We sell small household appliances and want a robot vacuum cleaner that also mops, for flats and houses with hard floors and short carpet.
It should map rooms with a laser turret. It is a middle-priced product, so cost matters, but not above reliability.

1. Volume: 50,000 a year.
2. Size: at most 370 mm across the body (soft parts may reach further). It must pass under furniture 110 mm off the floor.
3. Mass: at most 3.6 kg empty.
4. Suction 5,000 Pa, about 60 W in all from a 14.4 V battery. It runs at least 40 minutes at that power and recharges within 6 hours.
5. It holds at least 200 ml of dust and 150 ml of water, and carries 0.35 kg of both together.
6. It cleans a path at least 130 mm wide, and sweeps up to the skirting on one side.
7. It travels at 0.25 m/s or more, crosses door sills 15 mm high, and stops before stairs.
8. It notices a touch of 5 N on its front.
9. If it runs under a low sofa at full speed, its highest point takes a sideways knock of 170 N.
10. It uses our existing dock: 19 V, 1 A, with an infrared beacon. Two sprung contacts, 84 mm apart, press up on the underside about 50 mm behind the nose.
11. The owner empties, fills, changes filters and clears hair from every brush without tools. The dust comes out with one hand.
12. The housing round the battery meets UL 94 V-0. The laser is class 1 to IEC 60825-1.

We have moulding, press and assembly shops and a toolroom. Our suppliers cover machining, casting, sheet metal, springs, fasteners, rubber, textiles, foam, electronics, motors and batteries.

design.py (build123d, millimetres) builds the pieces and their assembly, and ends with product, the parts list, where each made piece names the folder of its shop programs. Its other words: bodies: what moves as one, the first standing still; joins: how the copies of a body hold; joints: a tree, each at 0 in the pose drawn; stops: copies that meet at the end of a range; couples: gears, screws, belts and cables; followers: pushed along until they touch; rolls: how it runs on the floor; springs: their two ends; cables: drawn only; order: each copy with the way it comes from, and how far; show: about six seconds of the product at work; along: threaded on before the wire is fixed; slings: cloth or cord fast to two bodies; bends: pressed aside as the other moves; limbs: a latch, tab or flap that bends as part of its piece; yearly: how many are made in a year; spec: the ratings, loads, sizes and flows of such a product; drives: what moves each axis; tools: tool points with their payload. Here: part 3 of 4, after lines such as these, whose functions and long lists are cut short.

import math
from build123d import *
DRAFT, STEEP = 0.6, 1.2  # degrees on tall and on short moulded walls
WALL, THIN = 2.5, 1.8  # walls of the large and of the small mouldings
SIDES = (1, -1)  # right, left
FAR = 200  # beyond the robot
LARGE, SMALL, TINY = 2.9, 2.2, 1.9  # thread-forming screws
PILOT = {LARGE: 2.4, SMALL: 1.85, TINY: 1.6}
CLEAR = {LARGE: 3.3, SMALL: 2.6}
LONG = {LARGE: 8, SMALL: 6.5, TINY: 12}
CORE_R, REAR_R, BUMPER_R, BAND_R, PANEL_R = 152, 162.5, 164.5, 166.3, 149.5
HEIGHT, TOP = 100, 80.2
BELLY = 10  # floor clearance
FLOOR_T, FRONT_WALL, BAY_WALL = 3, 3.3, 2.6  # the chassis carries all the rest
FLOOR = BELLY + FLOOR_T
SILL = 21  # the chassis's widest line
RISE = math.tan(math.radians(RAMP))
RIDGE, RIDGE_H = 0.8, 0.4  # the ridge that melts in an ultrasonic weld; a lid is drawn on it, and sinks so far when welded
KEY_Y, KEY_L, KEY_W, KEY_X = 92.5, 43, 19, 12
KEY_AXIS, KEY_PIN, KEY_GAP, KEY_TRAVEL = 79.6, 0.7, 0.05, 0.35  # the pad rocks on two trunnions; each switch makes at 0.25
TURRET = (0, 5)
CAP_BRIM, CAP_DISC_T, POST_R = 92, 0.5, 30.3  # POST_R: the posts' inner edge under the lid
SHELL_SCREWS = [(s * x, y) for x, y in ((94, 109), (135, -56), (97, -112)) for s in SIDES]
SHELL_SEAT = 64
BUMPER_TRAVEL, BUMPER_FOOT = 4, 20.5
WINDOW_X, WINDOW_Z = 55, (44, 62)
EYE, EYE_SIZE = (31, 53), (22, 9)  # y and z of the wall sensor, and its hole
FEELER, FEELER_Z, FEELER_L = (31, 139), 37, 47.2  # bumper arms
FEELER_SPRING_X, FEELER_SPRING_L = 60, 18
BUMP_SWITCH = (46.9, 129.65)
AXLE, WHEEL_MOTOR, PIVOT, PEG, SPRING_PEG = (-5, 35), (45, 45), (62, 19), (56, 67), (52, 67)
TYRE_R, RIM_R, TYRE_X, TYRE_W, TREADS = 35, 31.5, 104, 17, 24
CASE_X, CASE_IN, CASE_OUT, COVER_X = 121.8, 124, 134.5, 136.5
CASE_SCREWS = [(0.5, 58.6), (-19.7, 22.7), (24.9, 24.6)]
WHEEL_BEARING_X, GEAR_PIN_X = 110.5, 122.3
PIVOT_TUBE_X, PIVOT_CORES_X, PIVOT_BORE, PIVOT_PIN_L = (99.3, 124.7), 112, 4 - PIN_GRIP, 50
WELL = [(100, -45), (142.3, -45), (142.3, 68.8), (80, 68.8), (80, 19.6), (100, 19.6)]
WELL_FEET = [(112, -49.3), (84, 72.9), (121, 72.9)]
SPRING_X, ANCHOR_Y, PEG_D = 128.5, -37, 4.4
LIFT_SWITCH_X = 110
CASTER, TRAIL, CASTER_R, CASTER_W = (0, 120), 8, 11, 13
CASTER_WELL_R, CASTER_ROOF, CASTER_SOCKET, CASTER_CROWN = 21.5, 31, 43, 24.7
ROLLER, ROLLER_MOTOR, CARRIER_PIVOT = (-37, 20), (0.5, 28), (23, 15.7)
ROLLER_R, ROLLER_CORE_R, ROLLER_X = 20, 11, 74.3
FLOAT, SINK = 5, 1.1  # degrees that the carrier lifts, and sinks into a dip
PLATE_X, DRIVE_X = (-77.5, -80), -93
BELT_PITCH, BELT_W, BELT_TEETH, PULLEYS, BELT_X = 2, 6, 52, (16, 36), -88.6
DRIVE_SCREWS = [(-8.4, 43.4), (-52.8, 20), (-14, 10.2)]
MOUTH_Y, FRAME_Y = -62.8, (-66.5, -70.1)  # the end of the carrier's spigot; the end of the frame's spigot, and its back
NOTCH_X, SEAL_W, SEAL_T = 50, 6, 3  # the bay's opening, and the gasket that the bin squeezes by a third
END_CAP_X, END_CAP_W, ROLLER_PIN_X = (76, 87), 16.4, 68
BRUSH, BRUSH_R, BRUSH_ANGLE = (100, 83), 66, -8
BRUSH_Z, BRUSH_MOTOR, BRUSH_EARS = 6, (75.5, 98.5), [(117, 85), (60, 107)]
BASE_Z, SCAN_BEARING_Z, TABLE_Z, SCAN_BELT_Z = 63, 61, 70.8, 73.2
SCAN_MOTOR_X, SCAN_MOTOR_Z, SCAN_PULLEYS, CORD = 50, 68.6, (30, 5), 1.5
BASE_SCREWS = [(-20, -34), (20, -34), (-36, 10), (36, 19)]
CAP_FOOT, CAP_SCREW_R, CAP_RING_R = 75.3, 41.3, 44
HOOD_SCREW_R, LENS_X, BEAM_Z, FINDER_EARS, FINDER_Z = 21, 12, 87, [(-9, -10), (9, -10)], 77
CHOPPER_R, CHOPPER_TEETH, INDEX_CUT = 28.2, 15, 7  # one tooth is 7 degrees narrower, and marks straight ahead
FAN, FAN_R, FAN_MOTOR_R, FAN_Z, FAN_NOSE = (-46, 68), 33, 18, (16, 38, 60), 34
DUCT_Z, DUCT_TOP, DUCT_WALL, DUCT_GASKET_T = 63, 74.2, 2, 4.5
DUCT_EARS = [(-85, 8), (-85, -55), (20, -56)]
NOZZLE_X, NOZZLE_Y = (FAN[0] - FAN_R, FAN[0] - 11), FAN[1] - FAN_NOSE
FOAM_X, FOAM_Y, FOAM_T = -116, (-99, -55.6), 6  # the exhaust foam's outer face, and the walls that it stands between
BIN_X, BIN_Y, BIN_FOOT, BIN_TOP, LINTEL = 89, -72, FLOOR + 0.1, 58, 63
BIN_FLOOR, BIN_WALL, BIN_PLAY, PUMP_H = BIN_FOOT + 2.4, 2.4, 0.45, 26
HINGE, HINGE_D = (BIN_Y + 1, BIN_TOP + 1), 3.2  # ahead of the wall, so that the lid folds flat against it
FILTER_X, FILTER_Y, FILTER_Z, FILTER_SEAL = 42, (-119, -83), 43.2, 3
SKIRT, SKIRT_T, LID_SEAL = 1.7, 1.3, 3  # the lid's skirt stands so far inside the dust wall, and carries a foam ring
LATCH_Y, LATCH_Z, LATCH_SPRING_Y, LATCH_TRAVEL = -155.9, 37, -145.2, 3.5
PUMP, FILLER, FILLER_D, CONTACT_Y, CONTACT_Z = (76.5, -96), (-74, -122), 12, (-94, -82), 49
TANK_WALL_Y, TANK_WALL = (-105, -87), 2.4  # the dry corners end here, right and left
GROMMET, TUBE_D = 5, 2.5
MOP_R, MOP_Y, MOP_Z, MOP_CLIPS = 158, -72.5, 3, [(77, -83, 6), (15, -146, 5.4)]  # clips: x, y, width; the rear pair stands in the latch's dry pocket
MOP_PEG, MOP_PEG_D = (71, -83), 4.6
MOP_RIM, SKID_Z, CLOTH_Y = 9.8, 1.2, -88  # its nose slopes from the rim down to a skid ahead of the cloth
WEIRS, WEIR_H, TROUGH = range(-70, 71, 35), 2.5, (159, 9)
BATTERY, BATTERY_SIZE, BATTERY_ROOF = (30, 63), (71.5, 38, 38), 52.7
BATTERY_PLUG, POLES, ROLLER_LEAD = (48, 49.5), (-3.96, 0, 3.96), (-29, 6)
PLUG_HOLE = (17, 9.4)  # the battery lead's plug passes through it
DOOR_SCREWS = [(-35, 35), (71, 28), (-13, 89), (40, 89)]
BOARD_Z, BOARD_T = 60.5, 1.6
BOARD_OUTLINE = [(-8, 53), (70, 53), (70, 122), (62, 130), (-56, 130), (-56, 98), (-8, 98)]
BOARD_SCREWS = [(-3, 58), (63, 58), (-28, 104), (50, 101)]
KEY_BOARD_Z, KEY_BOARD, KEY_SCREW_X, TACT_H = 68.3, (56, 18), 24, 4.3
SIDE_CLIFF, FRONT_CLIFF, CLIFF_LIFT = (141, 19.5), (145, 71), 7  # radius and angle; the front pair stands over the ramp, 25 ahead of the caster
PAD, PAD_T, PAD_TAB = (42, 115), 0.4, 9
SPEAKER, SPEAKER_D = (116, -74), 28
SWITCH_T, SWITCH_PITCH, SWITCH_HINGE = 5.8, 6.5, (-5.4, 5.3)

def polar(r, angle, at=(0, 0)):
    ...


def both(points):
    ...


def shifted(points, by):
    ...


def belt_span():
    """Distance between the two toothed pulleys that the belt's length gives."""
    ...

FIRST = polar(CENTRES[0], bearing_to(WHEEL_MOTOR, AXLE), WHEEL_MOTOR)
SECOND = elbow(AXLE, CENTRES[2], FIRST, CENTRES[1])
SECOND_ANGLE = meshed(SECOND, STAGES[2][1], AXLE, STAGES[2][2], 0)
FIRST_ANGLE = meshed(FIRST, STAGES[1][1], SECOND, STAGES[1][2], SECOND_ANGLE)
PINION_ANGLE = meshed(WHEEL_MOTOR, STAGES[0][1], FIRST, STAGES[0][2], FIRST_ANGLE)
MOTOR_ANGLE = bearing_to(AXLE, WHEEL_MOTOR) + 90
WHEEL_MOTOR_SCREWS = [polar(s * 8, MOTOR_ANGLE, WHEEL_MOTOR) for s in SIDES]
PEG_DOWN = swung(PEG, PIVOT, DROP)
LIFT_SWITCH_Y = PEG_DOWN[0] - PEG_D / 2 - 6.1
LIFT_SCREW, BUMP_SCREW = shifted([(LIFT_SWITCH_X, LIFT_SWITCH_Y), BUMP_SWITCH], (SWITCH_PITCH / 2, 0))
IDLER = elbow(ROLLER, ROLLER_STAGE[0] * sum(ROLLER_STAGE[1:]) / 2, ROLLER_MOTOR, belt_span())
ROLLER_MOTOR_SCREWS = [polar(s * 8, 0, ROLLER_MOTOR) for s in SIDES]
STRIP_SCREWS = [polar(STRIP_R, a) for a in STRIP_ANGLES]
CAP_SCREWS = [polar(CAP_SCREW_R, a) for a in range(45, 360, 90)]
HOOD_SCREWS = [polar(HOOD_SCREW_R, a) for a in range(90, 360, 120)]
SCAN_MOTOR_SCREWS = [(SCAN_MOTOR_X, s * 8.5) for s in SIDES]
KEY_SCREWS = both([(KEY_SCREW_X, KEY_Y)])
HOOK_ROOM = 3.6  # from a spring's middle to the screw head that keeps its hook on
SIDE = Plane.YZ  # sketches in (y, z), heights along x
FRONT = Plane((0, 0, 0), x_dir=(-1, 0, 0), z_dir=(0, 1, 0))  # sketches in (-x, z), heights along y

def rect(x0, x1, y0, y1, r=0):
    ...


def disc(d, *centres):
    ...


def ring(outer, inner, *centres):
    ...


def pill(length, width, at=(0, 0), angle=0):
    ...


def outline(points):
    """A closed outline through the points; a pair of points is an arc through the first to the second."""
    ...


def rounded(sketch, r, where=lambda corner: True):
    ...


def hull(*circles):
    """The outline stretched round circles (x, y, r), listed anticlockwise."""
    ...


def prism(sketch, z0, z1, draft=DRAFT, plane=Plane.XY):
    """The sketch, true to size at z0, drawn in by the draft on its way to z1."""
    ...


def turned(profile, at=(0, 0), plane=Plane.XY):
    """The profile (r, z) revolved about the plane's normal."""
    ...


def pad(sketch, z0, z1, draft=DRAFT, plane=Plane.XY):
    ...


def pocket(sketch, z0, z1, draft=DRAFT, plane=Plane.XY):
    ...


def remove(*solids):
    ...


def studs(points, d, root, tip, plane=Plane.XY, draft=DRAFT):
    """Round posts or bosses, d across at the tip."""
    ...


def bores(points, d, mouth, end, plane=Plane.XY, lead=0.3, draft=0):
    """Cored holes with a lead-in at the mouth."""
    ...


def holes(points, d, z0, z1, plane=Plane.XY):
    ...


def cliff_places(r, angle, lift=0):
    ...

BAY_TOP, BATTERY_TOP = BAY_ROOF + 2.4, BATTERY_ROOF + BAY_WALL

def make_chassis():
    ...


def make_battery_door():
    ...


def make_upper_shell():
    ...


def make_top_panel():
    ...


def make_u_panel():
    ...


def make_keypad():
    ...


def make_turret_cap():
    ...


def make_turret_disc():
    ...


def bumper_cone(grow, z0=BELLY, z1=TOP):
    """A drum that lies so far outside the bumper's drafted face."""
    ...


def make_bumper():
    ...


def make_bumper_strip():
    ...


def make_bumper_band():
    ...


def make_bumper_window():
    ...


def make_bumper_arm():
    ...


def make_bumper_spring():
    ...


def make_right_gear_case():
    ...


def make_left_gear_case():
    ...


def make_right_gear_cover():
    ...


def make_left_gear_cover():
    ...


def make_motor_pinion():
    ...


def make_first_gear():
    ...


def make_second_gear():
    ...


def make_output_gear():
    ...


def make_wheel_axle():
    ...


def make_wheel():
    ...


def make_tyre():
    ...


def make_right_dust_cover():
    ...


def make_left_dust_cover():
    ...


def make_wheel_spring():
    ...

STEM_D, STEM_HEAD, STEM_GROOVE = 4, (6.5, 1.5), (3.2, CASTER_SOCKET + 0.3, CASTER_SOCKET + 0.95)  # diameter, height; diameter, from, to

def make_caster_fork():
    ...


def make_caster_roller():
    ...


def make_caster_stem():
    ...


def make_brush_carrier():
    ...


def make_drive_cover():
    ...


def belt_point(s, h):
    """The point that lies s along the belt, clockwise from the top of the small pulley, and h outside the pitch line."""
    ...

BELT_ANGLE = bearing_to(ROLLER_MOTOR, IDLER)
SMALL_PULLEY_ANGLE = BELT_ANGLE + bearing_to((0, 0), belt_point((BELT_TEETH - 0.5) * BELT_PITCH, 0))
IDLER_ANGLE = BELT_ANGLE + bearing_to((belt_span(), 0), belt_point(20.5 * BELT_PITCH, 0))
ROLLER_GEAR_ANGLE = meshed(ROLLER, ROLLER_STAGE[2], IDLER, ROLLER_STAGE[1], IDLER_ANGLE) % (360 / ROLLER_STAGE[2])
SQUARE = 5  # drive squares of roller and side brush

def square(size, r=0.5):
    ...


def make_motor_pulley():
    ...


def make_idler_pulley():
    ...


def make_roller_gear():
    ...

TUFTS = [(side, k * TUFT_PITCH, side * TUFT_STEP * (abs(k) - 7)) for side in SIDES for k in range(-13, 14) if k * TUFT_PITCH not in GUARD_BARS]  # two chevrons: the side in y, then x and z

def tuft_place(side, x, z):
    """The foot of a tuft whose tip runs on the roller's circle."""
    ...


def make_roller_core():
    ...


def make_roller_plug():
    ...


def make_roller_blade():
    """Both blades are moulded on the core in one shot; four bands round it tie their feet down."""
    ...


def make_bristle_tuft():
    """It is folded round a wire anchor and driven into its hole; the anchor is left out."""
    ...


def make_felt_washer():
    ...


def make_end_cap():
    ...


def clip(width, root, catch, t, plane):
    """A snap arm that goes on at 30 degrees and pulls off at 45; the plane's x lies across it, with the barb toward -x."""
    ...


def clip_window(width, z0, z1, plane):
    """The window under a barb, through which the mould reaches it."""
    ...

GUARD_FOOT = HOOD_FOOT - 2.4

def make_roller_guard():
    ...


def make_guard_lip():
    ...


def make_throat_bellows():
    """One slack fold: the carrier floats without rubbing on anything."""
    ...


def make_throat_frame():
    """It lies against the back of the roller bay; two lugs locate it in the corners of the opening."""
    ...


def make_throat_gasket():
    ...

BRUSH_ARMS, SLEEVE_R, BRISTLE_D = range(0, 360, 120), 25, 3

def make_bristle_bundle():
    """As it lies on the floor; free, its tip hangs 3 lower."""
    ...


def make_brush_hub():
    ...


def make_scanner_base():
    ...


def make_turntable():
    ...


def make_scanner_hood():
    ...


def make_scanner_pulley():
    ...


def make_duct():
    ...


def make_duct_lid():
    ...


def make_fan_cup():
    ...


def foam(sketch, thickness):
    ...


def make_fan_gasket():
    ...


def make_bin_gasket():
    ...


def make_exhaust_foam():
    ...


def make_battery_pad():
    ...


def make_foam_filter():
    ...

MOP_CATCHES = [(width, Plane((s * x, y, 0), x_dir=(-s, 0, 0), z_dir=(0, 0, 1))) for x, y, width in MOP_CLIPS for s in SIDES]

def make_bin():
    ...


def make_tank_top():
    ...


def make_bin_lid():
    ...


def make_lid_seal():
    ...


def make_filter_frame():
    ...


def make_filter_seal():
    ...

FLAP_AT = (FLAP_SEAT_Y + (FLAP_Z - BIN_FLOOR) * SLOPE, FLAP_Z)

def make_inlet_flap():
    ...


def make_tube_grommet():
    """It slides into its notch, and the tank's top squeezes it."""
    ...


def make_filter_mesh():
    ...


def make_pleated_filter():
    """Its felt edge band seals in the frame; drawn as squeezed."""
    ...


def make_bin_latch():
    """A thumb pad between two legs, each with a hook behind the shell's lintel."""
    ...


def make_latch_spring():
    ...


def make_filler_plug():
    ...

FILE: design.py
def mop_outline(less=0, front=MOP_Y):
    return rounded(rect(-FAR, FAR, -FAR, front - less) & disc(2 * (MOP_R - less)), 10 - less)


def under_mop_nose(lift=0):
    """All that lies below the nose's ramp, or below a face so far over it."""
    y, z = MOP_Y + 1, MOP_RIM - 0.4 + RISE + lift
    return prism(outline([(y, z), (y - z / RISE, 0), (y, 0)]), -FAR, FAR, 0, SIDE)


def make_mop_plate():
    top, y, (long, wide) = MOP_Z + WALL, PUMP[1], TROUGH
    with BuildPart() as plate:
        pad(mop_outline(), MOP_RIM, SKID_Z, STEEP)
        pocket(rect(-FAR, FAR, -FAR, CLOTH_Y), SKID_Z, MOP_Z, 0)
        remove(prism(mop_outline(2.2), MOP_RIM, top, STEEP) - under_mop_nose(WALL))
        # The trough fills to the rims of five weirs, which then drip alike
        trough = lambda grow: rect(-long / 2 - grow, long / 2 + grow, y - wide / 2 - grow, y + wide / 2 + grow, 2.5 + grow)
        pad(trough(1.5) - trough(0), top, BIN_FOOT, STEEP)
        studs([(x, y) for x in WEIRS], 5, top, top + WEIR_H)
        holes([(x, y) for x in WEIRS], 2.5, MOP_Z, top + WEIR_H)
        pad(Sketch([rect(x - 0.8, x + 0.8, -140, y - wide / 2 - 1).face() for x in (-40, 40)]), top, BIN_FOOT)
        studs(both([MOP_PEG]), MOP_PEG_D, top, BIN_FLOOR, draft=1)  # they take the cloth's drag
        bores(both([MOP_PEG]), 2.2, SKID_Z, BIN_FLOOR - 2, draft=1)
        add([clip(width, top, BIN_FLOOR, 1.3, plane) for width, plane in MOP_CATCHES])
        remove(under_mop_nose(), *[clip_window(width, SKID_Z, MOP_RIM, plane) for width, plane in MOP_CATCHES])
    return plate.part


def cloth_outline():
    return mop_outline(0.2, CLOTH_Y)


def make_mop_cloth():
    """As the floor presses it; its pile stands 1 higher."""
    return foam(cloth_outline(), MOP_Z)


# Boards and contacts


def main_board_outline():
    return rounded(outline(BOARD_OUTLINE), 1.5)


def key_board_outline():
    return rect(-KEY_BOARD[0] / 2, KEY_BOARD[0] / 2, -KEY_BOARD[1] / 2, KEY_BOARD[1] / 2, 1.5)


def make_main_board():
    with BuildPart() as board:
        pad(main_board_outline(), 0, BOARD_T, 0)
        holes(BOARD_SCREWS, 3.2, 0, BOARD_T)
    return board.part


def make_key_board():
    with BuildPart() as board:
        pad(key_board_outline(), 0, BOARD_T, 0)
        holes(both([(KEY_SCREW_X, 0)]), 2.7, 0, BOARD_T)
    return board.part


PAD_W, PAD_R, PAD_TAB_W, PAD_FOLD = 14, 1.5, 5, 2.5


def charging_pad(folded):
    """A plate with two tabs, which pass through the floor and are then folded over it."""
    t, x = PAD_T, PAD_TAB
    corner = lambda r, z, a: polar(r, a, (x - t, z))
    upper = FLOOR_T - t
    straight = upper + math.pi / 2 * 1.5 * t + PAD_FOLD
    outer = [(x + t, upper), (corner(2 * t, upper, 45), (x - t, FLOOR_T + t)), (x - t - PAD_FOLD, FLOOR_T + t), (x - t - PAD_FOLD, FLOOR_T), (x - t, FLOOR_T), (corner(t, upper, 45), (x, upper))] if folded else [(x + t, straight), (x, straight)]
    section = outline([(x - t, -t), (corner(2 * t, t, -45), (x + t, t)), *outer, (x, t), (corner(t, t, -45), (x - t, 0))])
    with BuildPart() as contact:
        pad(rect(t - x, x - t, -PAD_W / 2, PAD_W / 2, PAD_R), -t, 0, 0)
        tab = prism(section, -PAD_TAB_W / 2, PAD_TAB_W / 2, 0, Plane.XZ)
        add([tab, tab.mirror(Plane.YZ)])
    return contact.part


def make_charging_pad():
    return charging_pad(True)


# Bought parts


def screw(d, length, head, high, tapping=True, countersunk=False):
    """Cross-recessed screw, its shank toward -z."""
    tip = [(0.3, -length), (d / 2, 0.8 * d - length)] if tapping else [(0.38 * d, -length), (d / 2, 0.3 - length)]
    top = [(d / 2, (d - head) / 2), (head / 2, 0)] if countersunk else [(d / 2, 0), (head / 2, 0), (head / 2, 0.5 * high), (0.65 * d, high)]
    with BuildPart() as fastener:
        add(turned([(0, -length), *tip, *top, (0, high)]))
        arm = 0.5 * d
        pocket(rect(-arm, arm, -0.3, 0.3) + rect(-0.3, 0.3, -arm, arm), high, high - 0.42 * d, 0)
    return fastener.part


def make_large_screw():
    return screw(LARGE, LONG[LARGE], 5.5, 2.4)


def make_small_screw():
    return screw(SMALL, LONG[SMALL], 4.2, 1.8)


def make_flange_screw():
    return screw(SMALL, LONG[SMALL], 6.6, 1.6)


def make_switch_screw():
    return screw(TINY, LONG[TINY], 3.6, 1.6)


def make_door_screw():
    return screw(LARGE, 9.5, 5.7, 0, countersunk=True)


def make_motor_screw():
    return screw(2.5, 5, 5, 2.1, tapping=False)


def make_scanner_motor_screw():
    return screw(2, 4, 4, 1.6, tapping=False)


def dowel(d, length):
    c = d / 10
    with BuildPart() as pin:
        add(turned([(0, 0), (d / 2 - c, 0), (d / 2, c), (d / 2, length - c), (d / 2 - c, length), (0, length)]))
    return pin.part


def bearing_rings(bore, outside, width):
    split = bore + (outside - bore) * 0.32
    with BuildPart() as inner:
        pad(ring(split, bore), 0, width, 0)
    with BuildPart() as outer:
        lip = outside / 2 - (outside - bore) * 0.16
        add(turned([(split / 2 + 0.05, 0.3), (lip, 0.3), (lip, 0), (outside / 2, 0), (outside / 2, width), (lip, width), (lip, width - 0.3), (split / 2 + 0.05, width - 0.3)]))
    return inner.part, outer.part


def make_e_clip():
    with BuildPart() as retainer:
        pad(ring(7, STEM_GROOVE[0]) - outline([(0, 0), (4, -2.6), (4, 2.6)]), 0, 0.6, 0)
    return retainer.part


def motor_can(d, length, boss, boss_high, shaft, spacing, thread, tabs):
    """Brushed motor: its face on z = 0, the can toward -z, two threads along x."""
    with BuildPart() as can:
        add(turned([(0, -length), (d / 2 - 0.5, -length), (d / 2 - 0.5, 3 - length), (d / 2, 3 - length), (d / 2, -0.8), (d / 2 - 0.8, 0), (boss / 2, 0), (boss / 2, boss_high), (0, boss_high)]))
        holes([(0, 0)], shaft + 0.04, -length, boss_high)
        holes(both([(spacing / 2, 0)]), thread, 0, -3.2)
        pad(rect(0.33 * d - 0.2, 0.33 * d + 0.2, -1.3, 1.3) + rect(-0.33 * d - 0.2, -0.33 * d + 0.2, -1.3, 1.3), -length, -length - tabs, 0)  # terminals
    return can.part


WHEEL_MOTOR_L, ROLLER_MOTOR_L, SCAN_MOTOR_L = 32.6, 37.8, 12.3


def motor_shaft(d, rear, front):
    with BuildPart() as shaft:
        add(turned([(0, -rear), (d / 2, -rear), (d / 2, front - 0.2), (d / 2 - 0.2, front), (0, front)]))
    return shaft.part


def make_encoder_board():
    z = -WHEEL_MOTOR_L - 1.6
    with BuildPart() as board:
        pad(ring(25, 5), z, z - 1, 0)
        pad(rect(-2, 2, 7, 8.6) + rect(-2, 2, -8.6, -7), z - 1, z - 3.6, 0)  # Hall sensors
    return board.part


def make_encoder_magnet():
    with BuildPart() as magnet:
        pad(ring(12, 2.3 - 0.02), -WHEEL_MOTOR_L - 3.2, -WHEEL_MOTOR_L - 5.8, 0)
    return magnet.part


def make_switch_case():
    with BuildPart() as case:
        pad(rect(-6.4, 6.4, -1.5, 5, 0.4), -SWITCH_T / 2, SWITCH_T / 2, 0)
        holes(both([(SWITCH_PITCH / 2, 0)]), 2, -SWITCH_T, SWITCH_T)
        pocket(rect(-2.75, -0.25, 2.2, 5) + disc(1.3, SWITCH_HINGE), -1.7, 1.7, 0)
        pad(Sketch([rect(x - 0.25, x + 0.25, -5, -1.5).face() for x in (-5.08, 0, 5.08)]), -0.6, 0.6, 0)  # terminals
    return case.part


def make_switch_lever():
    blade = Sketch([Pos(*SWITCH_HINGE) * Rot(0, 0, 12.5) * rect(0, 10.8, -0.15, 0.15).face()])
    with BuildPart() as lever:
        pad(blade + disc(1.2, SWITCH_HINGE), -1.6, 1.6, 0)
        pad(rect(-2.3, -0.7, 4, 6.1), -0.8, 0.8, 0)  # plunger
    return lever.part


def make_key_switch():
    with BuildPart() as case:
        pad(rect(-3, 3, -3, 3), 0, 3.4, 0)
        holes([(0, 0)], 3.6, 3.4, 2.4)
    return case.part


def make_key_switch_plunger():
    with BuildPart() as plunger:
        pad(disc(3.5), 2.4 + KEY_TRAVEL, TACT_H, 0)
    return plunger.part


def make_timing_belt():
    half = [(0.68, -0.254), (0.481, -0.725), (0.216, -0.96)]
    teeth = [belt_point((k + 0.5) * BELT_PITCH + s * u, h) for k in range(BELT_TEETH) for s in SIDES[::-1] for u, h in half[::-s]]
    r1, r2 = (n * BELT_PITCH / (2 * math.pi) + 0.376 for n in PULLEYS)
    with BuildPart() as belt:
        pad(hull((0, 0, r1), (belt_span(), 0, r2)) - outline(teeth), -BELT_W / 2, BELT_W / 2, 0)
    return belt.part


def make_scanner_belt():
    path = hull((0, 0, SCAN_PULLEYS[0]), (SCAN_MOTOR_X, 0, SCAN_PULLEYS[1])).face().outer_wire()
    with BuildPart() as belt:
        sweep(Plane(path @ 0, z_dir=path % 0) * disc(CORD).face(), path)
    return belt.part


def make_rangefinder():
    foot = FINDER_Z
    with BuildPart() as unit:
        pad(rect(-16.8, 16.8, -6, 10, 1.5), foot, BEAM_Z + 6, 0)
        pad(rect(-12.5, 12.5, -13, -5, 3), foot, foot + 2, 0)
        pad(disc(8, *both([(LENS_X, BEAM_Z)])), 10, 21.5, 0, FRONT)  # laser and camera
        holes(both([(LENS_X, BEAM_Z)]), 5.5, 21.5, 20.5, FRONT)
        holes(FINDER_EARS, CLEAR[SMALL], foot, foot + 2)
    return unit.part


def power_coil(outside, high):
    with BuildPart() as core:
        pad(ring(outside, 5), 0, high, 0)
    return core.part


def make_light_barrier():
    with BuildPart() as fork:
        pad(outline([(-3.6, 0), (3.6, 0), (3.6, 5.2), (1.2, 5.2), (1.2, 2), (-1.2, 2), (-1.2, 5.2), (-3.6, 5.2)]), -2.2, 2.2, 0, SIDE)
    return fork.part


def make_fan_housing():
    foot, under, top = FAN_Z
    volute = lambda less: hull((0, 0, FAN_R - 4 - less), (-4, 0, FAN_R - 4 - less)) + rect(NOZZLE_X[0] - FAN[0] + less, NOZZLE_X[1] - FAN[0] - less, 0, -FAN_NOSE - less)
    with BuildPart() as fan:
        pad(disc(2 * FAN_MOTOR_R), foot, under, 0)  # motor and driver
        pad(volute(0), under, top, 0)
        pocket(volute(1.5), under + 1.5, top - 3, 0)
        holes([(0, 0)], 28, top - 3, top)
        holes([(0, 0)], 3.06, under + 2, foot + 3)
    return fan.part


def make_fan_impeller():
    foot, under, top = FAN_Z
    blade = outline([polar(9, 0), (polar(17, -22), polar(25, -52)), polar(25, -55), (polar(17, -26), polar(9, -7))])
    with BuildPart() as impeller:
        add(turned([(0, foot + 3.2), (1.5, foot + 3.2), (1.5, under + 5), (25, under + 5), (25, under + 6.2), (7, under + 6.2), (3, under + 13), (0, under + 13)]))
        pad(Sketch([Rot(0, 0, a) * blade.face() for a in range(0, 360, 40)]), under + 6.2, top - 3.5, 0)
    return impeller.part


def make_brush_gearmotor():
    motor, *ears = shifted([BRUSH_MOTOR, *BRUSH_EARS], (-BRUSH[0], -BRUSH[1]))
    with BuildPart() as unit:
        pad(hull((0, 0, 13), (*motor, 13)), SILL, SILL + 11, 0)  # flat gear case
        pad(hull((*ears[0], 3.6), (0, 0, 7)) + hull((*ears[1], 3.6), (*motor, 7)), SILL, SILL + 2, 0)
        pad(disc(24.4, motor), SILL + 11, SILL + 30, 0)
        pad(disc(14), SILL, BELLY, 0)
        holes(ears, CLEAR[LARGE], SILL, SILL + 2)
        holes([(0, 0)], 8.06, BELLY, SILL + 8)
    return unit.part


def make_brush_spindle():
    with BuildPart() as spindle:
        pad(disc(8), BRUSH_Z + 3.3, SILL + 7.9, 0)
        pad(square(SQUARE), BRUSH_Z + 3.3, BRUSH_Z + 0.2, 0)
        holes([(0, 0)], PILOT[SMALL], BRUSH_Z, BRUSH_Z + 8)
    return spindle.part


def make_battery():
    length, width, high = BATTERY_SIZE
    with BuildPart() as pack:
        pad(rect(-width / 2, width / 2, 0, high, 9.3), -length / 2, length / 2, 0, SIDE)
        x, y = BATTERY_PLUG[0] - BATTERY[0], BATTERY_PLUG[1] - BATTERY[1]
        pad(rect(x - 7, x + 7, y - 3, y + 3, 1), high - 10, high, 0)
        pad(Sketch([rect(x + p - 0.4, x + p + 0.4, y - 1.4, y + 1.4).face() for p in POLES]), high, high + 5, 0)  # blades: plus, thermistor, minus
    return pack.part


SOCKET_Z = (BATTERY_ROOF - 1.4, BATTERY_TOP + 3)


def make_socket_contact():
    with BuildPart() as contact:
        pad(rect(-1, 1, -2.2, 2.2), SOCKET_Z[0] + 0.8, SOCKET_Z[1], 0)
        pocket(rect(-0.4, 0.4, -1.8, 1.8), SOCKET_Z[0], SOCKET_Z[1] - 1.5, 0)
    return contact.part

def make_battery_socket():
    with BuildPart() as socket:
        pad(rect(-10, 10, -5.7, 5.7, 1), SOCKET_Z[0], BATTERY_ROOF, 0)
        pad(rect(-6.6, 6.6, 0.1 - PLUG_HOLE[1] / 2, PLUG_HOLE[1] / 2 - 0.1), BATTERY_ROOF, BATTERY_TOP + 1, 0)
        arm = prism(outline([(7.8, BATTERY_ROOF), (8.4, BATTERY_ROOF), (8.4, BATTERY_TOP + 0.05), (8.9, BATTERY_TOP + 0.05), (8.9, BATTERY_TOP + 0.4), (8.2, BATTERY_TOP + 1.8), (7.8, BATTERY_TOP + 1.8)]), -2, 2, 0, Plane.XZ)
        add([arm, arm.mirror(Plane.YZ)])
        pocket(Sketch([rect(p - 1, p + 1, -2.2, 2.2).face() for p in POLES]), SOCKET_Z[0] + 0.8, SOCKET_Z[1], 0)
        pocket(Sketch([rect(p - 1.2, p + 1.2, -2.4, 2.4).face() for p in POLES]), SOCKET_Z[0], SOCKET_Z[0] + 0.8, 40)  # lead-ins
    return socket.part


def make_cliff_sensor():
    with BuildPart() as sensor:
        pad(rect(-9, 9, -3.5, 3.5, 1), FLOOR, FLOOR + 7, 0)
        pad(rect(-5, 5, -2.5, 2.5), FLOOR, BELLY, 0)
        holes(both([(2.5, 0)]), 3.2, BELLY, BELLY + 1)  # emitter and receiver
        pocket(rect(5, 7.8, -4, 4) + rect(-5, -7.8, -4, 4), FLOOR, FLOOR + 5, 0)
        arm = prism(outline([(6, FLOOR + 5), (6, BELLY - 1.5), (6.8, BELLY - 1.5), (7.5, BELLY - 0.3), (7.5, BELLY - 0.03), (7, BELLY - 0.03), (7, FLOOR + 5)]), -2.4, 2.4, 0, Plane.XZ)
        add([arm, arm.mirror(Plane.YZ)])
    return sensor.part


def make_wall_sensor():
    with BuildPart() as sensor:
        add(prism(pill(21.7, 8.7, EYE, 90), 150, FAR, 0, SIDE) & bumper_cone(-0.4))
        add(prism(pill(26, 13, EYE, 90), 150, FAR, 0, SIDE) & bumper_cone(-WALL))
        remove(bumper_cone(-WALL - 4))
    return sensor.part


def make_receiver_strip():
    face, z = -WALL - 1.2, sum(WINDOW_Z) / 2
    with BuildPart() as strip:
        add(prism(rect(-50, 50, z - 6, z + 6), 140, FAR, 0, FRONT) & bumper_cone(face) - bumper_cone(face - 1))
        add(prism(Sketch([rect(x - 3, x + 3, z - 3, z + 3).face() for x in (-40, -10, 10, 40)]), 140, FAR, 0, FRONT) & bumper_cone(face - 0.5) - bumper_cone(face - 3.4))
    return strip.part


def make_speaker():
    r = SPEAKER_D / 2
    with BuildPart() as speaker:
        add(turned([(r - 2, 0), (r, 0), (r, 1.1), (11.4, 3.1), (6.75, 3.1), (6.75, 5), (0, 5), (0, 1), (5, 2), (r - 2, 0.6)]))
    return speaker.part


def make_pump():
    with BuildPart() as pump:
        add(turned([(0, -5), (1.75, -5), (1.75, 0), (6.5, 0), (6.5, PUMP_H), (1.2, PUMP_H), (1.2, 30), (0, 30)]))
        holes([(0, 0)], 1.2, -5, 30)
    return pump.part


CONTACT_MIDDLE, CONTACT_LEVELS = sum(CONTACT_Y) / 2, (CONTACT_Z + 2.5, CONTACT_Z + 6.5)
BIN_BLOCK_X, BAY_BLOCK_X = (BIN_X - 0.35, BIN_X - BIN_WALL + 0.3, BIN_X - BIN_WALL - 1.7), (BIN_X + 0.7, BIN_X + 2.7, BIN_X + 4.7)  # face, back, flange
LEAF_FOOT = -4.5


def contact_block(face, back, flange, metal):
    """Fills the notch in a wall, from its face to the flange behind it, and carries two contacts."""
    with BuildPart() as block:
        pad(rect(face, back, *CONTACT_Y), CONTACT_Z, BIN_TOP - RIDGE_H, 0)
        pad(rect(back, flange, CONTACT_Y[0] - 1.5, CONTACT_Y[1] + 1.5), CONTACT_Z, BIN_TOP - RIDGE_H, 0)
        remove(*[Pos(0, CONTACT_MIDDLE, z) * metal for z in CONTACT_LEVELS])
    return block.part


def make_contact_plate():
    face, _, flange = BIN_BLOCK_X
    with BuildPart() as plate:
        pad(rect(face - 0.4, face, -4, 4) + rect(flange, face, -0.5, 0.5), -1.3, 1.3, 0)
    return plate.part


def make_contact_leaf():
    """It stands 2 proud when free, which outlasts the bin's side play; drawn 0.3 into the plate."""
    face, _, flange = BAY_BLOCK_X
    crown, t = BIN_BLOCK_X[0] - 0.3, 0.15
    line = [(face - t, LEAF_FOOT), (crown, 3), (crown + 0.5, 4.2)]
    with BuildPart() as leaf:
        pad(outline(line + shifted(line[::-1], (t, 0))), -1, 1, 0)
        pad(rect(face - t, flange, LEAF_FOOT - 0.6, LEAF_FOOT + 0.2) + rect(face + 0.8, face + 1.4, LEAF_FOOT - 0.6, LEAF_FOOT + 2), -1, 1, 0)
    return leaf.part


def make_bin_contacts():
    return contact_block(*BIN_BLOCK_X, make_contact_plate())


def make_bay_contacts():
    return contact_block(*BAY_BLOCK_X, make_contact_leaf())


# Places


def along_x(side, x, at, angle=0):
    """A round piece on a transverse axis through at = (y, z), its z pointing to that side."""
    return Plane((side * x, *at), x_dir=(0, *polar(1, angle)), z_dir=(side, 0, 0)).location


def pair(x, at, part, angle=0):
    return [along_x(side, x, at, angle) * part for side in SIDES]


def flipped_pair(x, y, z, part):
    return [Location((side * x, y, z), (0, 90 - 90 * side, 0)) * part for side in SIDES]


def from_above(points, z, part):
    return [Pos(x, y, z) * part for x, y in points]


def from_below(points, z, part):
    return [Location((x, y, z), (180, 0, 0)) * part for x, y in points]


if __name__ == "__main__":
    large, small, tiny, flanged, motor_screw = make_large_screw(), make_small_screw(), make_switch_screw(), make_flange_screw(), make_motor_screw()
    wheel_rings, cover_rings, gear_rings, cap_rings, scan_rings = (bearing_rings(*size) for size in ((6, 13, 5), (4, 8, 3), (10, 15, 4), (3, 10, 4), (30, 42, 7)))
    switch, lever, gear_pin, wheel_spring, bumper_spring = make_switch_case(), make_switch_lever(), dowel(2.5, 14), make_wheel_spring(), make_bumper_spring()
    cliff, tuft, felt, bundle = make_cliff_sensor(), make_bristle_tuft(), make_felt_washer(), make_bristle_bundle()
    turret, caster, fan = Pos(*TURRET), Pos(*CASTER), Pos(*FAN)
    brush = Location((*BRUSH, 0), (0, 0, BRUSH_ANGLE))
    roller = Location((0, *ROLLER), (ROLLER_GEAR_ANGLE, 0, 0))
    scan_motor = turret * Location((SCAN_MOTOR_X, 0, SCAN_MOTOR_Z), (0, 0, 90))
    roller_motor = along_x(-1, -PLATE_X[0], ROLLER_MOTOR)
    drive = lambda at, angle=0, out=0: along_x(-1, out - PLATE_X[1], at, angle)
    keys = both([(KEY_X, KEY_Y)])
    assembly = Compound(children=[
        Pos() * make_chassis(),  # Chassis-1
        Pos() * make_upper_shell(),  # Upper shell-1
        Pos() * make_top_panel(),  # Top panel-1
        Pos() * make_u_panel(),  # U panel-1
        Pos(0, KEY_Y) * make_keypad(),  # Keypad-1
        turret * make_turret_cap(),  # Turret cap-1
        Pos(*TURRET, HEIGHT - CAP_DISC_T) * make_turret_disc(),  # Turret disc-1
        Pos() * make_battery_door(),  # Battery door-1
        Pos() * make_bumper(),  # Bumper-1
        Pos() * make_bumper_strip(),  # Bumper strip-1
        Pos() * make_bumper_band(),  # Bumper band-1
        Pos() * make_bumper_window(),  # Bumper window-1
        Pos() * make_receiver_strip(),  # Receiver strip-1
        Pos() * make_wall_sensor(),  # Wall sensor-1
        *flipped_pair(*FEELER, FEELER_Z, make_bumper_arm()),  # Bumper arm
        *[Location((s * FEELER_SPRING_X, FEELER[1] - 1.5, FEELER_Z), (90, 0, 0)) * bumper_spring for s in SIDES],  # Bumper spring
        *flipped_pair(*BUMP_SWITCH, FEELER_Z, switch),  # Microswitch
        *flipped_pair(*BUMP_SWITCH, FEELER_Z, lever),  # Microswitch lever
        Pos() * make_right_gear_case(),  # Right gear case-1
        Pos() * make_left_gear_case(),  # Left gear case-1
        Pos() * make_right_gear_cover(),  # Right gear cover-1
        Pos() * make_left_gear_cover(),  # Left gear cover-1
        Pos() * make_right_dust_cover(),  # Right dust cover-1
        Pos() * make_left_dust_cover(),  # Left dust cover-1
        *pair(CASE_X, WHEEL_MOTOR, motor_can(27.7, WHEEL_MOTOR_L, 10, 2, 2.3, 16, 2.5, 1.6), MOTOR_ANGLE),  # Wheel motor
        *pair(CASE_X, WHEEL_MOTOR, motor_shaft(2.3, WHEEL_MOTOR_L + 6.2, 12)),  # Wheel motor shaft
        *pair(CASE_X, WHEEL_MOTOR, make_encoder_board(), MOTOR_ANGLE),  # Encoder board
        *pair(CASE_X, WHEEL_MOTOR, make_encoder_magnet()),  # Encoder magnet
        *pair(CASE_IN, WHEEL_MOTOR, make_motor_pinion(), PINION_ANGLE),  # Motor pinion
        *pair(CASE_IN, FIRST, make_first_gear(), FIRST_ANGLE),  # First gear
        *pair(CASE_IN, SECOND, make_second_gear(), SECOND_ANGLE),  # Second gear
        *pair(CASE_IN, AXLE, make_output_gear()),  # Output gear
        *[copy for at in (FIRST, SECOND) for copy in pair(GEAR_PIN_X, at, gear_pin)],  # Gear pin
        *pair(TYRE_X, AXLE, make_wheel_axle()),  # Wheel axle
        *pair(TYRE_X, AXLE, make_wheel()),  # Wheel
        *pair(TYRE_X, AXLE, make_tyre()),  # Tyre
        *pair(WHEEL_BEARING_X, AXLE, wheel_rings[0]),  # Wheel bearing inner
        *pair(WHEEL_BEARING_X, AXLE, wheel_rings[1]),  # Wheel bearing outer
        *pair(CASE_OUT, AXLE, cover_rings[0]),  # Cover bearing inner
        *pair(CASE_OUT, AXLE, cover_rings[1]),  # Cover bearing outer
        *pair(WELL[3][0] - 0.5, PIVOT, dowel(4, PIVOT_PIN_L)),  # Pivot pin
        *[Location((s * SPRING_X, SPRING_PEG[0] - PEG_D / 2 - 0.1, SPRING_PEG[1]), (90, 0, 0)) * wheel_spring for s in SIDES],  # Wheel spring
        *flipped_pair(LIFT_SWITCH_X, LIFT_SWITCH_Y, PEG_DOWN[1], switch),  # Microswitch
        *flipped_pair(LIFT_SWITCH_X, LIFT_SWITCH_Y, PEG_DOWN[1], lever),  # Microswitch lever
        caster * make_caster_fork(),  # Caster fork-1
        caster * make_caster_stem(),  # Caster stem-1
        Pos(*CASTER, STEM_GROOVE[1] + 0.02) * make_e_clip(),  # Caster clip-1
        along_x(1, 0, (CASTER[1] - TRAIL, CASTER_R)) * make_caster_roller(),  # Caster roller-1
        along_x(1, -9, (CASTER[1] - TRAIL, CASTER_R)) * dowel(3, 18),  # Caster pin-1
        Pos() * make_brush_carrier(),  # Brush carrier-1
        Pos() * make_drive_cover(),  # Drive cover-1
        roller_motor * motor_can(27.7, ROLLER_MOTOR_L, 10, 2, 2.3, 16, 2.5, 3),  # Roller motor-1
        roller_motor * motor_shaft(2.3, ROLLER_MOTOR_L, 12),  # Roller motor shaft-1
        drive(ROLLER_MOTOR, SMALL_PULLEY_ANGLE) * make_motor_pulley(),  # Motor pulley-1
        drive(IDLER, IDLER_ANGLE) * make_idler_pulley(),  # Idler pulley-1
        drive(IDLER, 0, -3) * dowel(3, 18),  # Idler pin-1
        along_x(1, BELT_X, ROLLER_MOTOR, BELT_ANGLE) * make_timing_belt(),  # Timing belt-1
        drive(ROLLER, ROLLER_GEAR_ANGLE) * make_roller_gear(),  # Roller gear-1
        drive(ROLLER, 0, -3) * gear_rings[0],  # Gear bearing inner-1
        drive(ROLLER, 0, -3) * gear_rings[1],  # Gear bearing outer-1
        roller * make_roller_core(),  # Roller core-1
        along_x(1, ROLLER_X, ROLLER) * make_roller_plug(),  # Roller plug-1
        along_x(1, ROLLER_PIN_X, ROLLER) * dowel(3, 12),  # Roller pin-1
        roller * make_roller_blade(),  # Roller blade-1
        *[roller * tuft_place(*at) * tuft for at in TUFTS],  # Bristle tuft
        *pair(ROLLER_X, ROLLER, felt),  # Felt washer
        along_x(1, END_CAP_X[0], ROLLER) * make_end_cap(),  # End cap-1
        along_x(1, END_CAP_X[0], ROLLER) * cap_rings[0],  # Cap bearing inner-1
        along_x(1, END_CAP_X[0], ROLLER) * cap_rings[1],  # Cap bearing outer-1
        Pos() * make_roller_guard(),  # Roller guard-1
        Pos(0, ROLLER[0] - 16.7, GUARD_FOOT) * make_guard_lip(),  # Guard lip-1
        Pos() * make_throat_bellows(),  # Throat bellows-1
        Pos() * make_throat_frame(),  # Throat frame-1
        FRONT.offset(FRAME_Y[1] - SEAL_T).location * make_throat_gasket(),  # Throat gasket-1
        Pos(*BRUSH) * make_brush_gearmotor(),  # Brush gearmotor-1
        brush * make_brush_spindle(),  # Brush spindle-1
        brush * make_brush_hub(),  # Brush hub-1
        *[brush * Rot(0, 0, a) * bundle for a in BRUSH_ARMS],  # Bristle bundle
        turret * make_scanner_base(),  # Scanner base-1
        turret * make_turntable(),  # Turntable-1
        turret * make_scanner_hood(),  # Scanner hood-1
        turret * make_rangefinder(),  # Rangefinder-1
        Pos(*TURRET, SCAN_BEARING_Z) * scan_rings[0],  # Scanner bearing inner-1
        Pos(*TURRET, SCAN_BEARING_Z) * scan_rings[1],  # Scanner bearing outer-1
        Pos(*TURRET, SCAN_BEARING_Z - 3) * power_coil(24, 8.2),  # Fixed coil-1
        Pos(*TURRET, TABLE_Z - 4) * power_coil(24, 4),  # Turning coil-1
        turret * Pos(0, CHOPPER_R, BASE_Z + 2) * make_light_barrier(),  # Light barrier-1
        scan_motor * motor_can(24.4, SCAN_MOTOR_L, 6, 1.2, 2, 17, 2, 1.5),  # Scanner motor-1
        scan_motor * motor_shaft(2, SCAN_MOTOR_L, 6.5),  # Scanner motor shaft-1
        turret * Pos(SCAN_MOTOR_X, 0, SCAN_BELT_Z) * make_scanner_pulley(),  # Scanner pulley-1
        Pos(*TURRET, SCAN_BELT_Z) * make_scanner_belt(),  # Scanner belt-1
        fan * make_fan_housing(),  # Fan-1
        fan * make_fan_impeller(),  # Fan impeller-1
        fan * make_fan_cup(),  # Fan cup-1
        Pos(*FAN, DUCT_Z - DUCT_GASKET_T) * make_fan_gasket(),  # Fan gasket-1
        SIDE.offset(FOAM_X).location * make_exhaust_foam(),  # Exhaust foam-1
        Pos() * make_duct(),  # Duct-1
        Pos() * make_duct_lid(),  # Duct lid-1
        Pos(0, 0, DUCT_Z - DUCT_GASKET_T) * make_bin_gasket(),  # Bin gasket-1
        Pos() * make_bin(),  # Bin-1
        Pos() * make_tank_top(),  # Tank top-1
        Pos() * make_bin_lid(),  # Bin lid-1
        Pos(0, 0, BIN_TOP - LID_SEAL) * make_lid_seal(),  # Lid seal-1
        Pos() * make_filter_frame(),  # Filter frame-1
        Pos(0, 0, FILTER_Z + 1.5) * make_filter_mesh(),  # Filter mesh-1
        Pos(0, 0, FILTER_Z + 1.8) * make_foam_filter(),  # Foam filter-1
        Pos(0, 0, FILTER_Z + 4.8) * make_pleated_filter(),  # Pleated filter-1
        Pos(0, 0, BIN_TOP - FILTER_SEAL) * make_filter_seal(),  # Filter seal-1
        Location((0, *FLAP_AT), (90 - DRAFT, 0, 0)) * make_inlet_flap(),  # Inlet flap-1
        Pos(PUMP[0], TANK_WALL_Y[0] - TANK_WALL / 2, BIN_TOP - GROMMET / 2) * make_tube_grommet(),  # Tube grommet-1
        Pos() * make_bin_latch(),  # Bin latch-1
        Pos(0, LATCH_SPRING_Y, BIN_FLOOR) * make_latch_spring(),  # Latch spring-1
        Pos(*FILLER, BIN_TOP + 2) * make_filler_plug(),  # Filler plug-1
        Pos(*PUMP, BIN_FLOOR) * make_pump(),  # Pump-1
        Pos() * make_bin_contacts(),  # Bin contacts-1
        Pos() * make_bay_contacts(),  # Bay contacts-1
        *[Pos(0, CONTACT_MIDDLE, z) * make_contact_plate() for z in CONTACT_LEVELS],  # Contact plate
        *[Pos(0, CONTACT_MIDDLE, z) * make_contact_leaf() for z in CONTACT_LEVELS],  # Contact leaf
        Pos() * make_mop_plate(),  # Mop plate-1
        Pos() * make_mop_cloth(),  # Mop cloth-1
        Pos(*BATTERY, FLOOR) * make_battery(),  # Battery-1
        Pos(BATTERY[0], BATTERY[1] + 3, BATTERY_ROOF - 2.5) * make_battery_pad(),  # Battery pad-1
        Pos(*BATTERY_PLUG) * make_battery_socket(),  # Battery socket-1
        *from_above(shifted([(p, 0) for p in POLES], BATTERY_PLUG), 0, make_socket_contact()),  # Socket contact
        Pos(0, 0, BOARD_Z) * make_main_board(),  # Main board-1
        Pos(0, KEY_Y, KEY_BOARD_Z) * make_key_board(),  # Key board-1
        *from_above(keys, KEY_BOARD_Z + BOARD_T, make_key_switch()),  # Key switch
        *from_above(keys, KEY_BOARD_Z + BOARD_T, make_key_switch_plunger()),  # Key switch plunger
        *from_above(both([PAD]), BELLY, make_charging_pad()),  # Charging pad
        *[place * cliff for place in cliff_places(*SIDE_CLIFF) + cliff_places(*FRONT_CLIFF, CLIFF_LIFT)],  # Cliff sensor
        Pos(*SPEAKER, FLOOR + 1) * make_speaker(),  # Speaker-1
        *from_below(SHELL_SCREWS, SHELL_SEAT - 2, large),  # Shell screw
        *from_above(both(WELL_FEET), SILL + 2, large),  # Dust cover screw
        *from_above(BRUSH_EARS, SILL + 2, large),  # Gearmotor screw
        *from_above(BOARD_SCREWS, BOARD_Z + BOARD_T, large),  # Board screw
        *from_above(shifted(BASE_SCREWS, TURRET), BASE_Z + 2, large),  # Scanner screw
        *from_above(DUCT_EARS, DUCT_Z + DUCT_WALL, large),  # Duct screw
        *from_below(DOOR_SCREWS, BELLY, make_door_screw()),  # Door screw
        *from_below(STRIP_SCREWS, BUMPER_FOOT - 2, small),  # Strip screw
        *from_below(KEY_SCREWS, KEY_BOARD_Z, small),  # Key board screw
        *from_above(shifted(CAP_SCREWS, TURRET), CAP_FOOT + THIN, small),  # Cap screw
        *from_below(shifted(HOOD_SCREWS, TURRET), TABLE_Z, small),  # Hood screw
        *from_above(shifted(FINDER_EARS, TURRET), FINDER_Z + 2, small),  # Rangefinder screw
        *from_below([BRUSH], BRUSH_Z - 1.2, small),  # Brush screw
        *[copy for at in CASE_SCREWS for copy in pair(COVER_X, at, small)],  # Gear cover screw
        *[along_x(-1, THIN - DRIVE_X, at) * small for at in DRIVE_SCREWS],  # Drive cover screw
        *from_above(both([BUMP_SCREW]), FEELER_Z + SWITCH_T / 2, tiny),  # Switch screw
        *from_below(both([LIFT_SCREW]), PEG_DOWN[1] - SWITCH_T / 2, tiny),  # Switch screw
        *from_above(both([FEELER]), FEELER_Z + 3.1, flanged),  # Arm screw
        *pair(SPRING_X + HOOK_ROOM, SPRING_PEG, flanged),  # Peg screw
        *from_below(both([(SPRING_X, ANCHOR_Y)]), SPRING_PEG[1] - HOOK_ROOM, flanged),  # Anchor screw
        *[copy for at in WHEEL_MOTOR_SCREWS for copy in pair(CASE_IN, at, motor_screw)],  # Motor screw
        *[drive(at) * motor_screw for at in ROLLER_MOTOR_SCREWS],  # Motor screw
        *from_above(shifted(SCAN_MOTOR_SCREWS, TURRET), SCAN_MOTOR_Z + 1.6, make_scanner_motor_screw()),  # Scanner motor screw
    ])


# The product

BLACK, GLOSS, DARK, SMOKE, WHITE, IVORY = "#1a1a1b plastic", "#0c0c0d plastic", "#2c2c2e plastic", "#4b4743 plastic", "white plastic", "#e4dcc4 plastic"
POM = "acetal (POM)"
MADE = {
    "Chassis": ("PC-ABS V0", BLACK), "Upper shell": ("PC-ABS", GLOSS), "Top panel": ("PC-ABS", "#4c4c4e plastic"), "U panel": ("PC", BLACK), "Keypad": ("PC", DARK), "Turret cap": ("PC-ABS", GLOSS),
    "Turret disc": ("aluminium 5052-H32", "#2f2f31 anodised aluminium"), "Battery door": ("PC-ABS V0", BLACK),
    "Bumper": ("PC-ABS", GLOSS), "Bumper strip": ("PC-ABS", BLACK), "Bumper band": ("rubber NBR", "black rubber"), "Bumper window": ("PC", "#1c1012 plastic"), "Bumper arm": (POM, DARK), "Bumper spring": ("stainless steel 304", "stainless steel"),
    "Right gear case": ("PA6-GF30", DARK), "Left gear case": ("PA6-GF30", DARK), "Right gear cover": ("PA6-GF30", DARK), "Left gear cover": ("PA6-GF30", DARK), "Right dust cover": ("PC-ABS", BLACK), "Left dust cover": ("PC-ABS", BLACK),
    "Motor pinion": (POM, WHITE), "First gear": ("PA6", IVORY), "Second gear": (POM, WHITE), "Output gear": ("PA6", IVORY), "Wheel axle": ("cold-heading steel C10C", "zinc steel"), "Wheel": ("ABS", BLACK),
    "Tyre": ("TPU", "#3a3a3c rubber"), "Wheel spring": ("spring steel", "steel"),
    "Caster fork": (POM, BLACK), "Caster stem": ("cold-heading steel C10C", "zinc steel"), "Caster roller": ("PA6", DARK),
    "Brush carrier": ("PC-ABS", DARK), "Drive cover": ("PC-ABS", DARK), "Motor pulley": (POM, WHITE), "Idler pulley": (POM, WHITE), "Roller gear": ("PA6", IVORY), "Roller core": ("ABS", "grey plastic"), "Roller plug": ("ABS", "grey plastic"),
    "Roller blade": ("TPU", "#55585c rubber"), "Felt washer": ("felt", "grey felt"), "End cap": ("ABS", "grey plastic"), "Roller guard": ("PC-ABS", DARK), "Guard lip": ("rubber NBR", "black rubber"), "Throat gasket": ("foam", "black foam"),
    "Throat bellows": ("silicone", "#55585c rubber"), "Throat frame": ("ABS", DARK), "Lid seal": ("foam", "black foam"),
    "Brush hub": ("TPU", BLACK), "Scanner base": ("PC-ABS", BLACK), "Turntable": ("ABS", BLACK), "Scanner hood": ("ABS", BLACK), "Scanner pulley": (POM, WHITE),
    "Fan cup": ("rubber NR", "black rubber"), "Fan gasket": ("foam", "black foam"), "Exhaust foam": ("foam", "dark grey foam"), "Duct": ("ABS", DARK), "Duct lid": ("ABS", DARK), "Bin gasket": ("foam", "black foam"),
    "Bin": ("PC", SMOKE), "Tank top": ("PC", SMOKE), "Bin lid": ("PC", SMOKE), "Filter frame": ("ABS", DARK), "Foam filter": ("foam", "dark grey foam"), "Bin latch": (POM, DARK), "Latch spring": ("stainless steel 304", "stainless steel"),
    "Filter seal": ("foam", "black foam"), "Inlet flap": ("rubber NBR", "#55585c rubber"), "Tube grommet": ("silicone", "#55585c rubber"),
    "Filler plug": ("silicone", "#55585c rubber"), "Mop plate": ("PC-ABS", BLACK), "Mop cloth": ("fabric", "light grey fabric"), "Battery pad": ("foam", "black foam"),
    "Main board": ("FR4", "green"), "Key board": ("FR4", "green"), "Charging pad": ("brass C260", "nickel"),
}
pieces = {name: {"folder": name.lower().replace(" ", "_"), "material": material, "finish": finish} for name, (material, finish) in MADE.items()}
pieces["Charging pad"]["set"] = True


def buy(sold_as, parts, **more):
    """parts: {piece: (material, finish, grams)}"""
    for name, (material, finish, grams) in parts.items():
        pieces[name] = {"bought": sold_as, "material": material, "finish": finish, "grams": grams, **more}


def motor_threads(spacing, d, pitch):
    return [{"male": False, "d": d, "pitch": pitch, "from": [s * spacing / 2, 0, 0], "to": [s * spacing / 2, 0, -3.2]} for s in SIDES]


def forming_thread(d, start, length):
    return [{"male": True, "d": d, "pitch": -0.45 * d, "from": [0, 0, -start], "to": [0, 0, -length]}]


STEEL, ZINC = ("steel", "steel"), ("steel", "zinc steel")
buy("brushed DC motor 365, 14.4 V, 7000 rpm, with knurled shaft and 8-pole Hall encoder", {"Wheel motor": (*ZINC, 60), "Wheel motor shaft": (*STEEL, 2), "Encoder board": ("FR4", "green", 2), "Encoder magnet": ("ferrite", "dark grey", 1.2)})
buy("brushed DC motor 385, 14.4 V 12 W, 9500 rpm, with knurled shaft", {"Roller motor": (*ZINC, 74), "Roller motor shaft": (*STEEL, 1.7)})
buy("brushed DC motor RF-300 with short knurled shaft, 5 V, 3500 rpm", {"Scanner motor": (*ZINC, 21.4), "Scanner motor shaft": (*STEEL, 0.5)})
buy("flat DC gear motor 14.4 V 1.5 W, 50:1, 150 rpm", {"Brush gearmotor": ("ABS", "grey plastic", 48), "Brush spindle": (POM, WHITE, 2)})
buy("brushless DC motor with centrifugal blower and driver, 14.4 V 40 W, 5000 Pa, 36000 rpm", {"Fan": ("PBT-GF30", DARK, 145), "Fan impeller": ("PC", "grey plastic", 20)})
buy("lever microswitch 12.8 x 5.8, 30 V 1 A, 0.3 N", {"Microswitch": ("pbt", "black plastic", 0.5), "Microswitch lever": ("stainless steel 301", "stainless steel", 0.1)})
buy("tact switch 6 x 6 x 4.3, 50 mA, 1.6 N", {"Key switch": ("PA6", "black plastic", 0.2), "Key switch plunger": ("PA6", "black plastic", 0.02)})
buy("rotary transformer with optical link, 5 V 1.5 W", {"Fixed coil": ("ferrite", "copper", 10), "Turning coil": ("ferrite", "copper", 6)})
buy("ball bearing MR84ZZ, 4 x 8 x 3", {"Cover bearing inner": (*STEEL, 0.2), "Cover bearing outer": (*STEEL, 0.4)})
buy("sealed ball bearing 6700-2RS, 10 x 15 x 4", {"Gear bearing inner": (*STEEL, 0.8), "Gear bearing outer": (*STEEL, 1.1)})
buy("thin section bearing 30 x 42 x 7, radial, 2.9 kN", {"Scanner bearing inner": (*STEEL, 10.2), "Scanner bearing outer": (*STEEL, 14.8)})
buy("timing belt round-tooth 2 mm, 6 wide, endless, 104 long, 52 teeth", {"Timing belt": ("rubber", "black rubber", 0.8)}, flexible=True)
buy("round drive belt, O-ring 65 x 1.5, endless", {"Scanner belt": ("rubber NBR", "black rubber", 0.45)}, flexible=True)
buy("laser triangulation rangefinder module, 785 nm class 1, 5 V 1 W", {"Rangefinder": ("PC", DARK, 24)})
buy("slotted light barrier 3.3 V", {"Light barrier": ("PC", "black plastic", 0.4)})
buy("infrared cliff sensor 3.3 V, clip-in", {"Cliff sensor": ("PC", "#1c1012 plastic", 2.5)})
buy("infrared wall sensor 3.3 V", {"Wall sensor": ("PC", "#1c1012 plastic", 3)})
buy("infrared dock receiver strip 3.3 V", {"Receiver strip": ("FR4", "green", 4)})
buy("voice loudspeaker 28 x 5, 8 ohm 0.5 W", {"Speaker": (*ZINC, 5.5)})
buy("solenoid diaphragm pump 5 V 1 W", {"Pump": ("PP", WHITE, 14)})
buy("two-pole contact target 1 A", {"Bin contacts": ("PC", "black plastic", 0.6), "Contact plate": ("brass C260", "nickel", 0.15)})
buy("two-pole spring contact block 1 A, 1.5 stroke", {"Bay contacts": ("PC", "black plastic", 0.6), "Contact leaf": ("phosphor bronze", "nickel", 0.08)})
pieces["Contact leaf"]["flexible"] = True
buy("Li-ion battery pack 4S1P 18650, 14.4 V 3200 mAh, 8 A, with protection board and thermistor", {"Battery": ("lithium-ion cells", "blue plastic", 200)})
buy("three-pole blade socket, 3.96 pitch, 10 A, clip-in", {"Battery socket": ("PA6", "black plastic", 0.7), "Socket contact": ("phosphor bronze", "nickel", 0.35)})
buy("nylon bristle tuft 2.5 x 12 with wire anchor", {"Bristle tuft": ("PA6", "#2a2a2c plastic", 0.05)})
buy("nylon bristle bundle 3 x 53", {"Bristle bundle": ("PA6", "#141415 plastic", 0.3)})
buy("pleated filter element 84 x 36 x 10 with felt edge band, class E11", {"Pleated filter": ("paper", "white", 7)})
buy("woven nylon filter mesh 84 x 36", {"Filter mesh": ("fabric", "light grey", 0.3)})
# The grooves and knurls of these pins, and of the motors' shafts, are drawn plain
buy("centre-grooved pin 4 x 50, ISO 8742", {"Pivot pin": (*STEEL, 4.9)})
buy("half-length grooved pin 3 x 12, ISO 8745", {"Roller pin": (*STEEL, 0.65)})
buy("pin 3 x 18 with one knurled end", {"Caster pin": ("stainless steel 304", "stainless steel", 1)})
for name in ("Arm screw", "Peg screw", "Anchor screw"):
    buy("flange-head thread-forming screw 2.2 x 6.5", {name: (*ZINC, 0.45)}, threads=forming_thread(SMALL, 0, LONG[SMALL]))
buy("countersunk thread-forming screw 2.9 x 9.5", {"Door screw": (*ZINC, 0.5)}, threads=forming_thread(LARGE, 1.4, 9.5))
pieces["Wheel motor"]["threads"] = pieces["Roller motor"]["threads"] = motor_threads(16, 2.5, 0.45)
pieces["Scanner motor"]["threads"] = motor_threads(17, 2, 0.4)
STANDARD = {
    "TAPPING 2.9x8": ["Shell screw", "Dust cover screw", "Gearmotor screw", "Board screw", "Scanner screw", "Duct screw"],
    "TAPPING 2.2x6.5": ["Strip screw", "Key board screw", "Cap screw", "Hood screw", "Rangefinder screw", "Brush screw", "Gear cover screw", "Drive cover screw"],
    "TAPPING 1.9x12": ["Switch screw"], "DIN6799 3.2": ["Caster clip"],
    "ISO7045 M2.5x5": ["Motor screw"], "ISO7045 M2x4": ["Scanner motor screw"],  # with a locking patch
    "ISO2338 2.5x14": ["Gear pin"], "ISO2338 3x18": ["Idler pin"],
    "BEARING 686": ["Wheel bearing inner", "Wheel bearing outer"], "BEARING 623": ["Cap bearing inner", "Cap bearing outer"],
}
pieces.update({name: {"bought": sold_as} for sold_as, names in STANDARD.items() for name in names})


def one(*names, n=1):
    return [f"{name}-{n}" for name in names]


def every(name, count, first=1, step=1):
    return [f"{name}-{n}" for n in range(first, count + 1, step)]


def put(copies, way=None, travel=30, **more):
    return {"put": copies, **({"from": way, "travel": travel} if way else {}), **more}


def group(name, *steps):
    return {"group": name, "steps": list(steps)}


def hinge(name, on, at, axis, **more):
    return {"name": name, "type": "hinge", "on": on, "moves": name, "at": list(at), "axis": axis, **more}


def slide(name, on, at, axis, travel, **more):
    return {"name": name, "type": "slide", "on": on, "moves": name, "at": list(at), "axis": axis, "range": [0, travel], **more}


RIGHT, LEFT, AHEAD, BACK, UP, DOWN = [1, 0, 0], [-1, 0, 0], [0, 1, 0], [0, -1, 0], [0, 0, 1], [0, 0, -1]
BIN_OUT, LID_OPEN, FLAP_OPEN, CATCH_OPEN = 170, 270, 70, 5
KEY_ROCK = round(math.degrees((KEY_GAP + KEY_TRAVEL) / (KEY_X + 1.3)), 2)

bodies = {
    "frame": ["Chassis-1"],
    "bumper": one("Bumper", "Bumper strip", "Bumper band", "Bumper window", "Receiver strip", "Wall sensor") + every("Strip screw", 6),
    "keypad": ["Keypad-1"],
    "caster swivel": one("Caster fork", "Caster stem", "Caster clip", "Caster pin"),
    "caster roller": ["Caster roller-1"],
    "carrier": one("Brush carrier", "Drive cover", "Roller motor", "Idler pin", "Timing belt", "Gear bearing outer", "End cap", "Cap bearing outer", "Roller guard", "Guard lip")
    + every("Drive cover screw", 3) + every("Motor screw", 6, 5),
    "roller": one("Roller gear", "Gear bearing inner", "Roller core", "Roller plug", "Roller pin", "Cap bearing inner", "Roller blade") + every("Bristle tuft", len(TUFTS)) + every("Felt washer", 2),
    "roller idler": ["Idler pulley-1"],
    "roller rotor": one("Roller motor shaft", "Motor pulley"),
    "side brush": one("Brush spindle", "Brush hub", "Brush screw") + every("Bristle bundle", 3),
    "turret": one("Turntable", "Scanner hood", "Rangefinder", "Scanner bearing inner", "Turning coil") + every("Hood screw", 3) + every("Rangefinder screw", 2),
    "turret rotor": one("Scanner motor shaft", "Scanner pulley"),
    "fan": ["Fan impeller-1"],
    "bin": one("Bin", "Tank top", "Latch spring", "Filler plug", "Inlet flap", "Tube grommet", "Pump", "Bin contacts", "Mop plate", "Mop cloth") + every("Contact plate", 2),
    "bin latch": ["Bin latch-1"],
    "bin lid": one("Bin lid", "Lid seal", "Filter frame", "Filter seal", "Filter mesh", "Foam filter", "Pleated filter"),  # the frame pulls out of the lid, and the three filters out of the frame
}
joints = [
    slide("bumper", "frame", (0, BUMPER_R, FEELER_Z), BACK, BUMPER_TRAVEL),
    hinge("keypad", "frame", (0, KEY_Y, KEY_AXIS), AHEAD, range=[-KEY_ROCK, KEY_ROCK], holds_by="hand"),
    hinge("caster swivel", "frame", (*CASTER, CASTER_ROOF), UP),
    hinge("caster roller", "caster swivel", (0, CASTER[1] - TRAIL, CASTER_R), LEFT),
    hinge("carrier", "frame", (0, *CARRIER_PIVOT), LEFT, range=[-SINK, FLOAT], holds_by="load", lifted=True),  # the floor carries it; it hangs on its stop when the robot is lifted
    hinge("roller", "carrier", (0, *ROLLER), LEFT),
    hinge("roller idler", "carrier", (BELT_X, *IDLER), LEFT),
    hinge("roller rotor", "carrier", (BELT_X, *ROLLER_MOTOR), LEFT),
    hinge("side brush", "frame", (*BRUSH, BRUSH_Z), UP),
    hinge("turret", "frame", (*TURRET, SCAN_BELT_Z), UP),
    hinge("turret rotor", "frame", (SCAN_MOTOR_X, TURRET[1], SCAN_BELT_Z), UP),
    hinge("fan", "frame", (*FAN, FAN_Z[1]), UP),
    slide("bin", "frame", (0, BIN_Y, BIN_FOOT), BACK, BIN_OUT, comes_out=True, after={"bin latch": LATCH_TRAVEL}),
    slide("bin latch", "bin", (0, LATCH_Y, LATCH_Z), DOWN, LATCH_TRAVEL),
    hinge("bin lid", "bin", (0, *HINGE), LEFT, range=[0, LID_OPEN], after={"bin latch": LATCH_TRAVEL, "bin": BIN_OUT, "lid catch": CATCH_OPEN}, holds_by=one("Bin lid", "Tank top"), lifted=True),
]
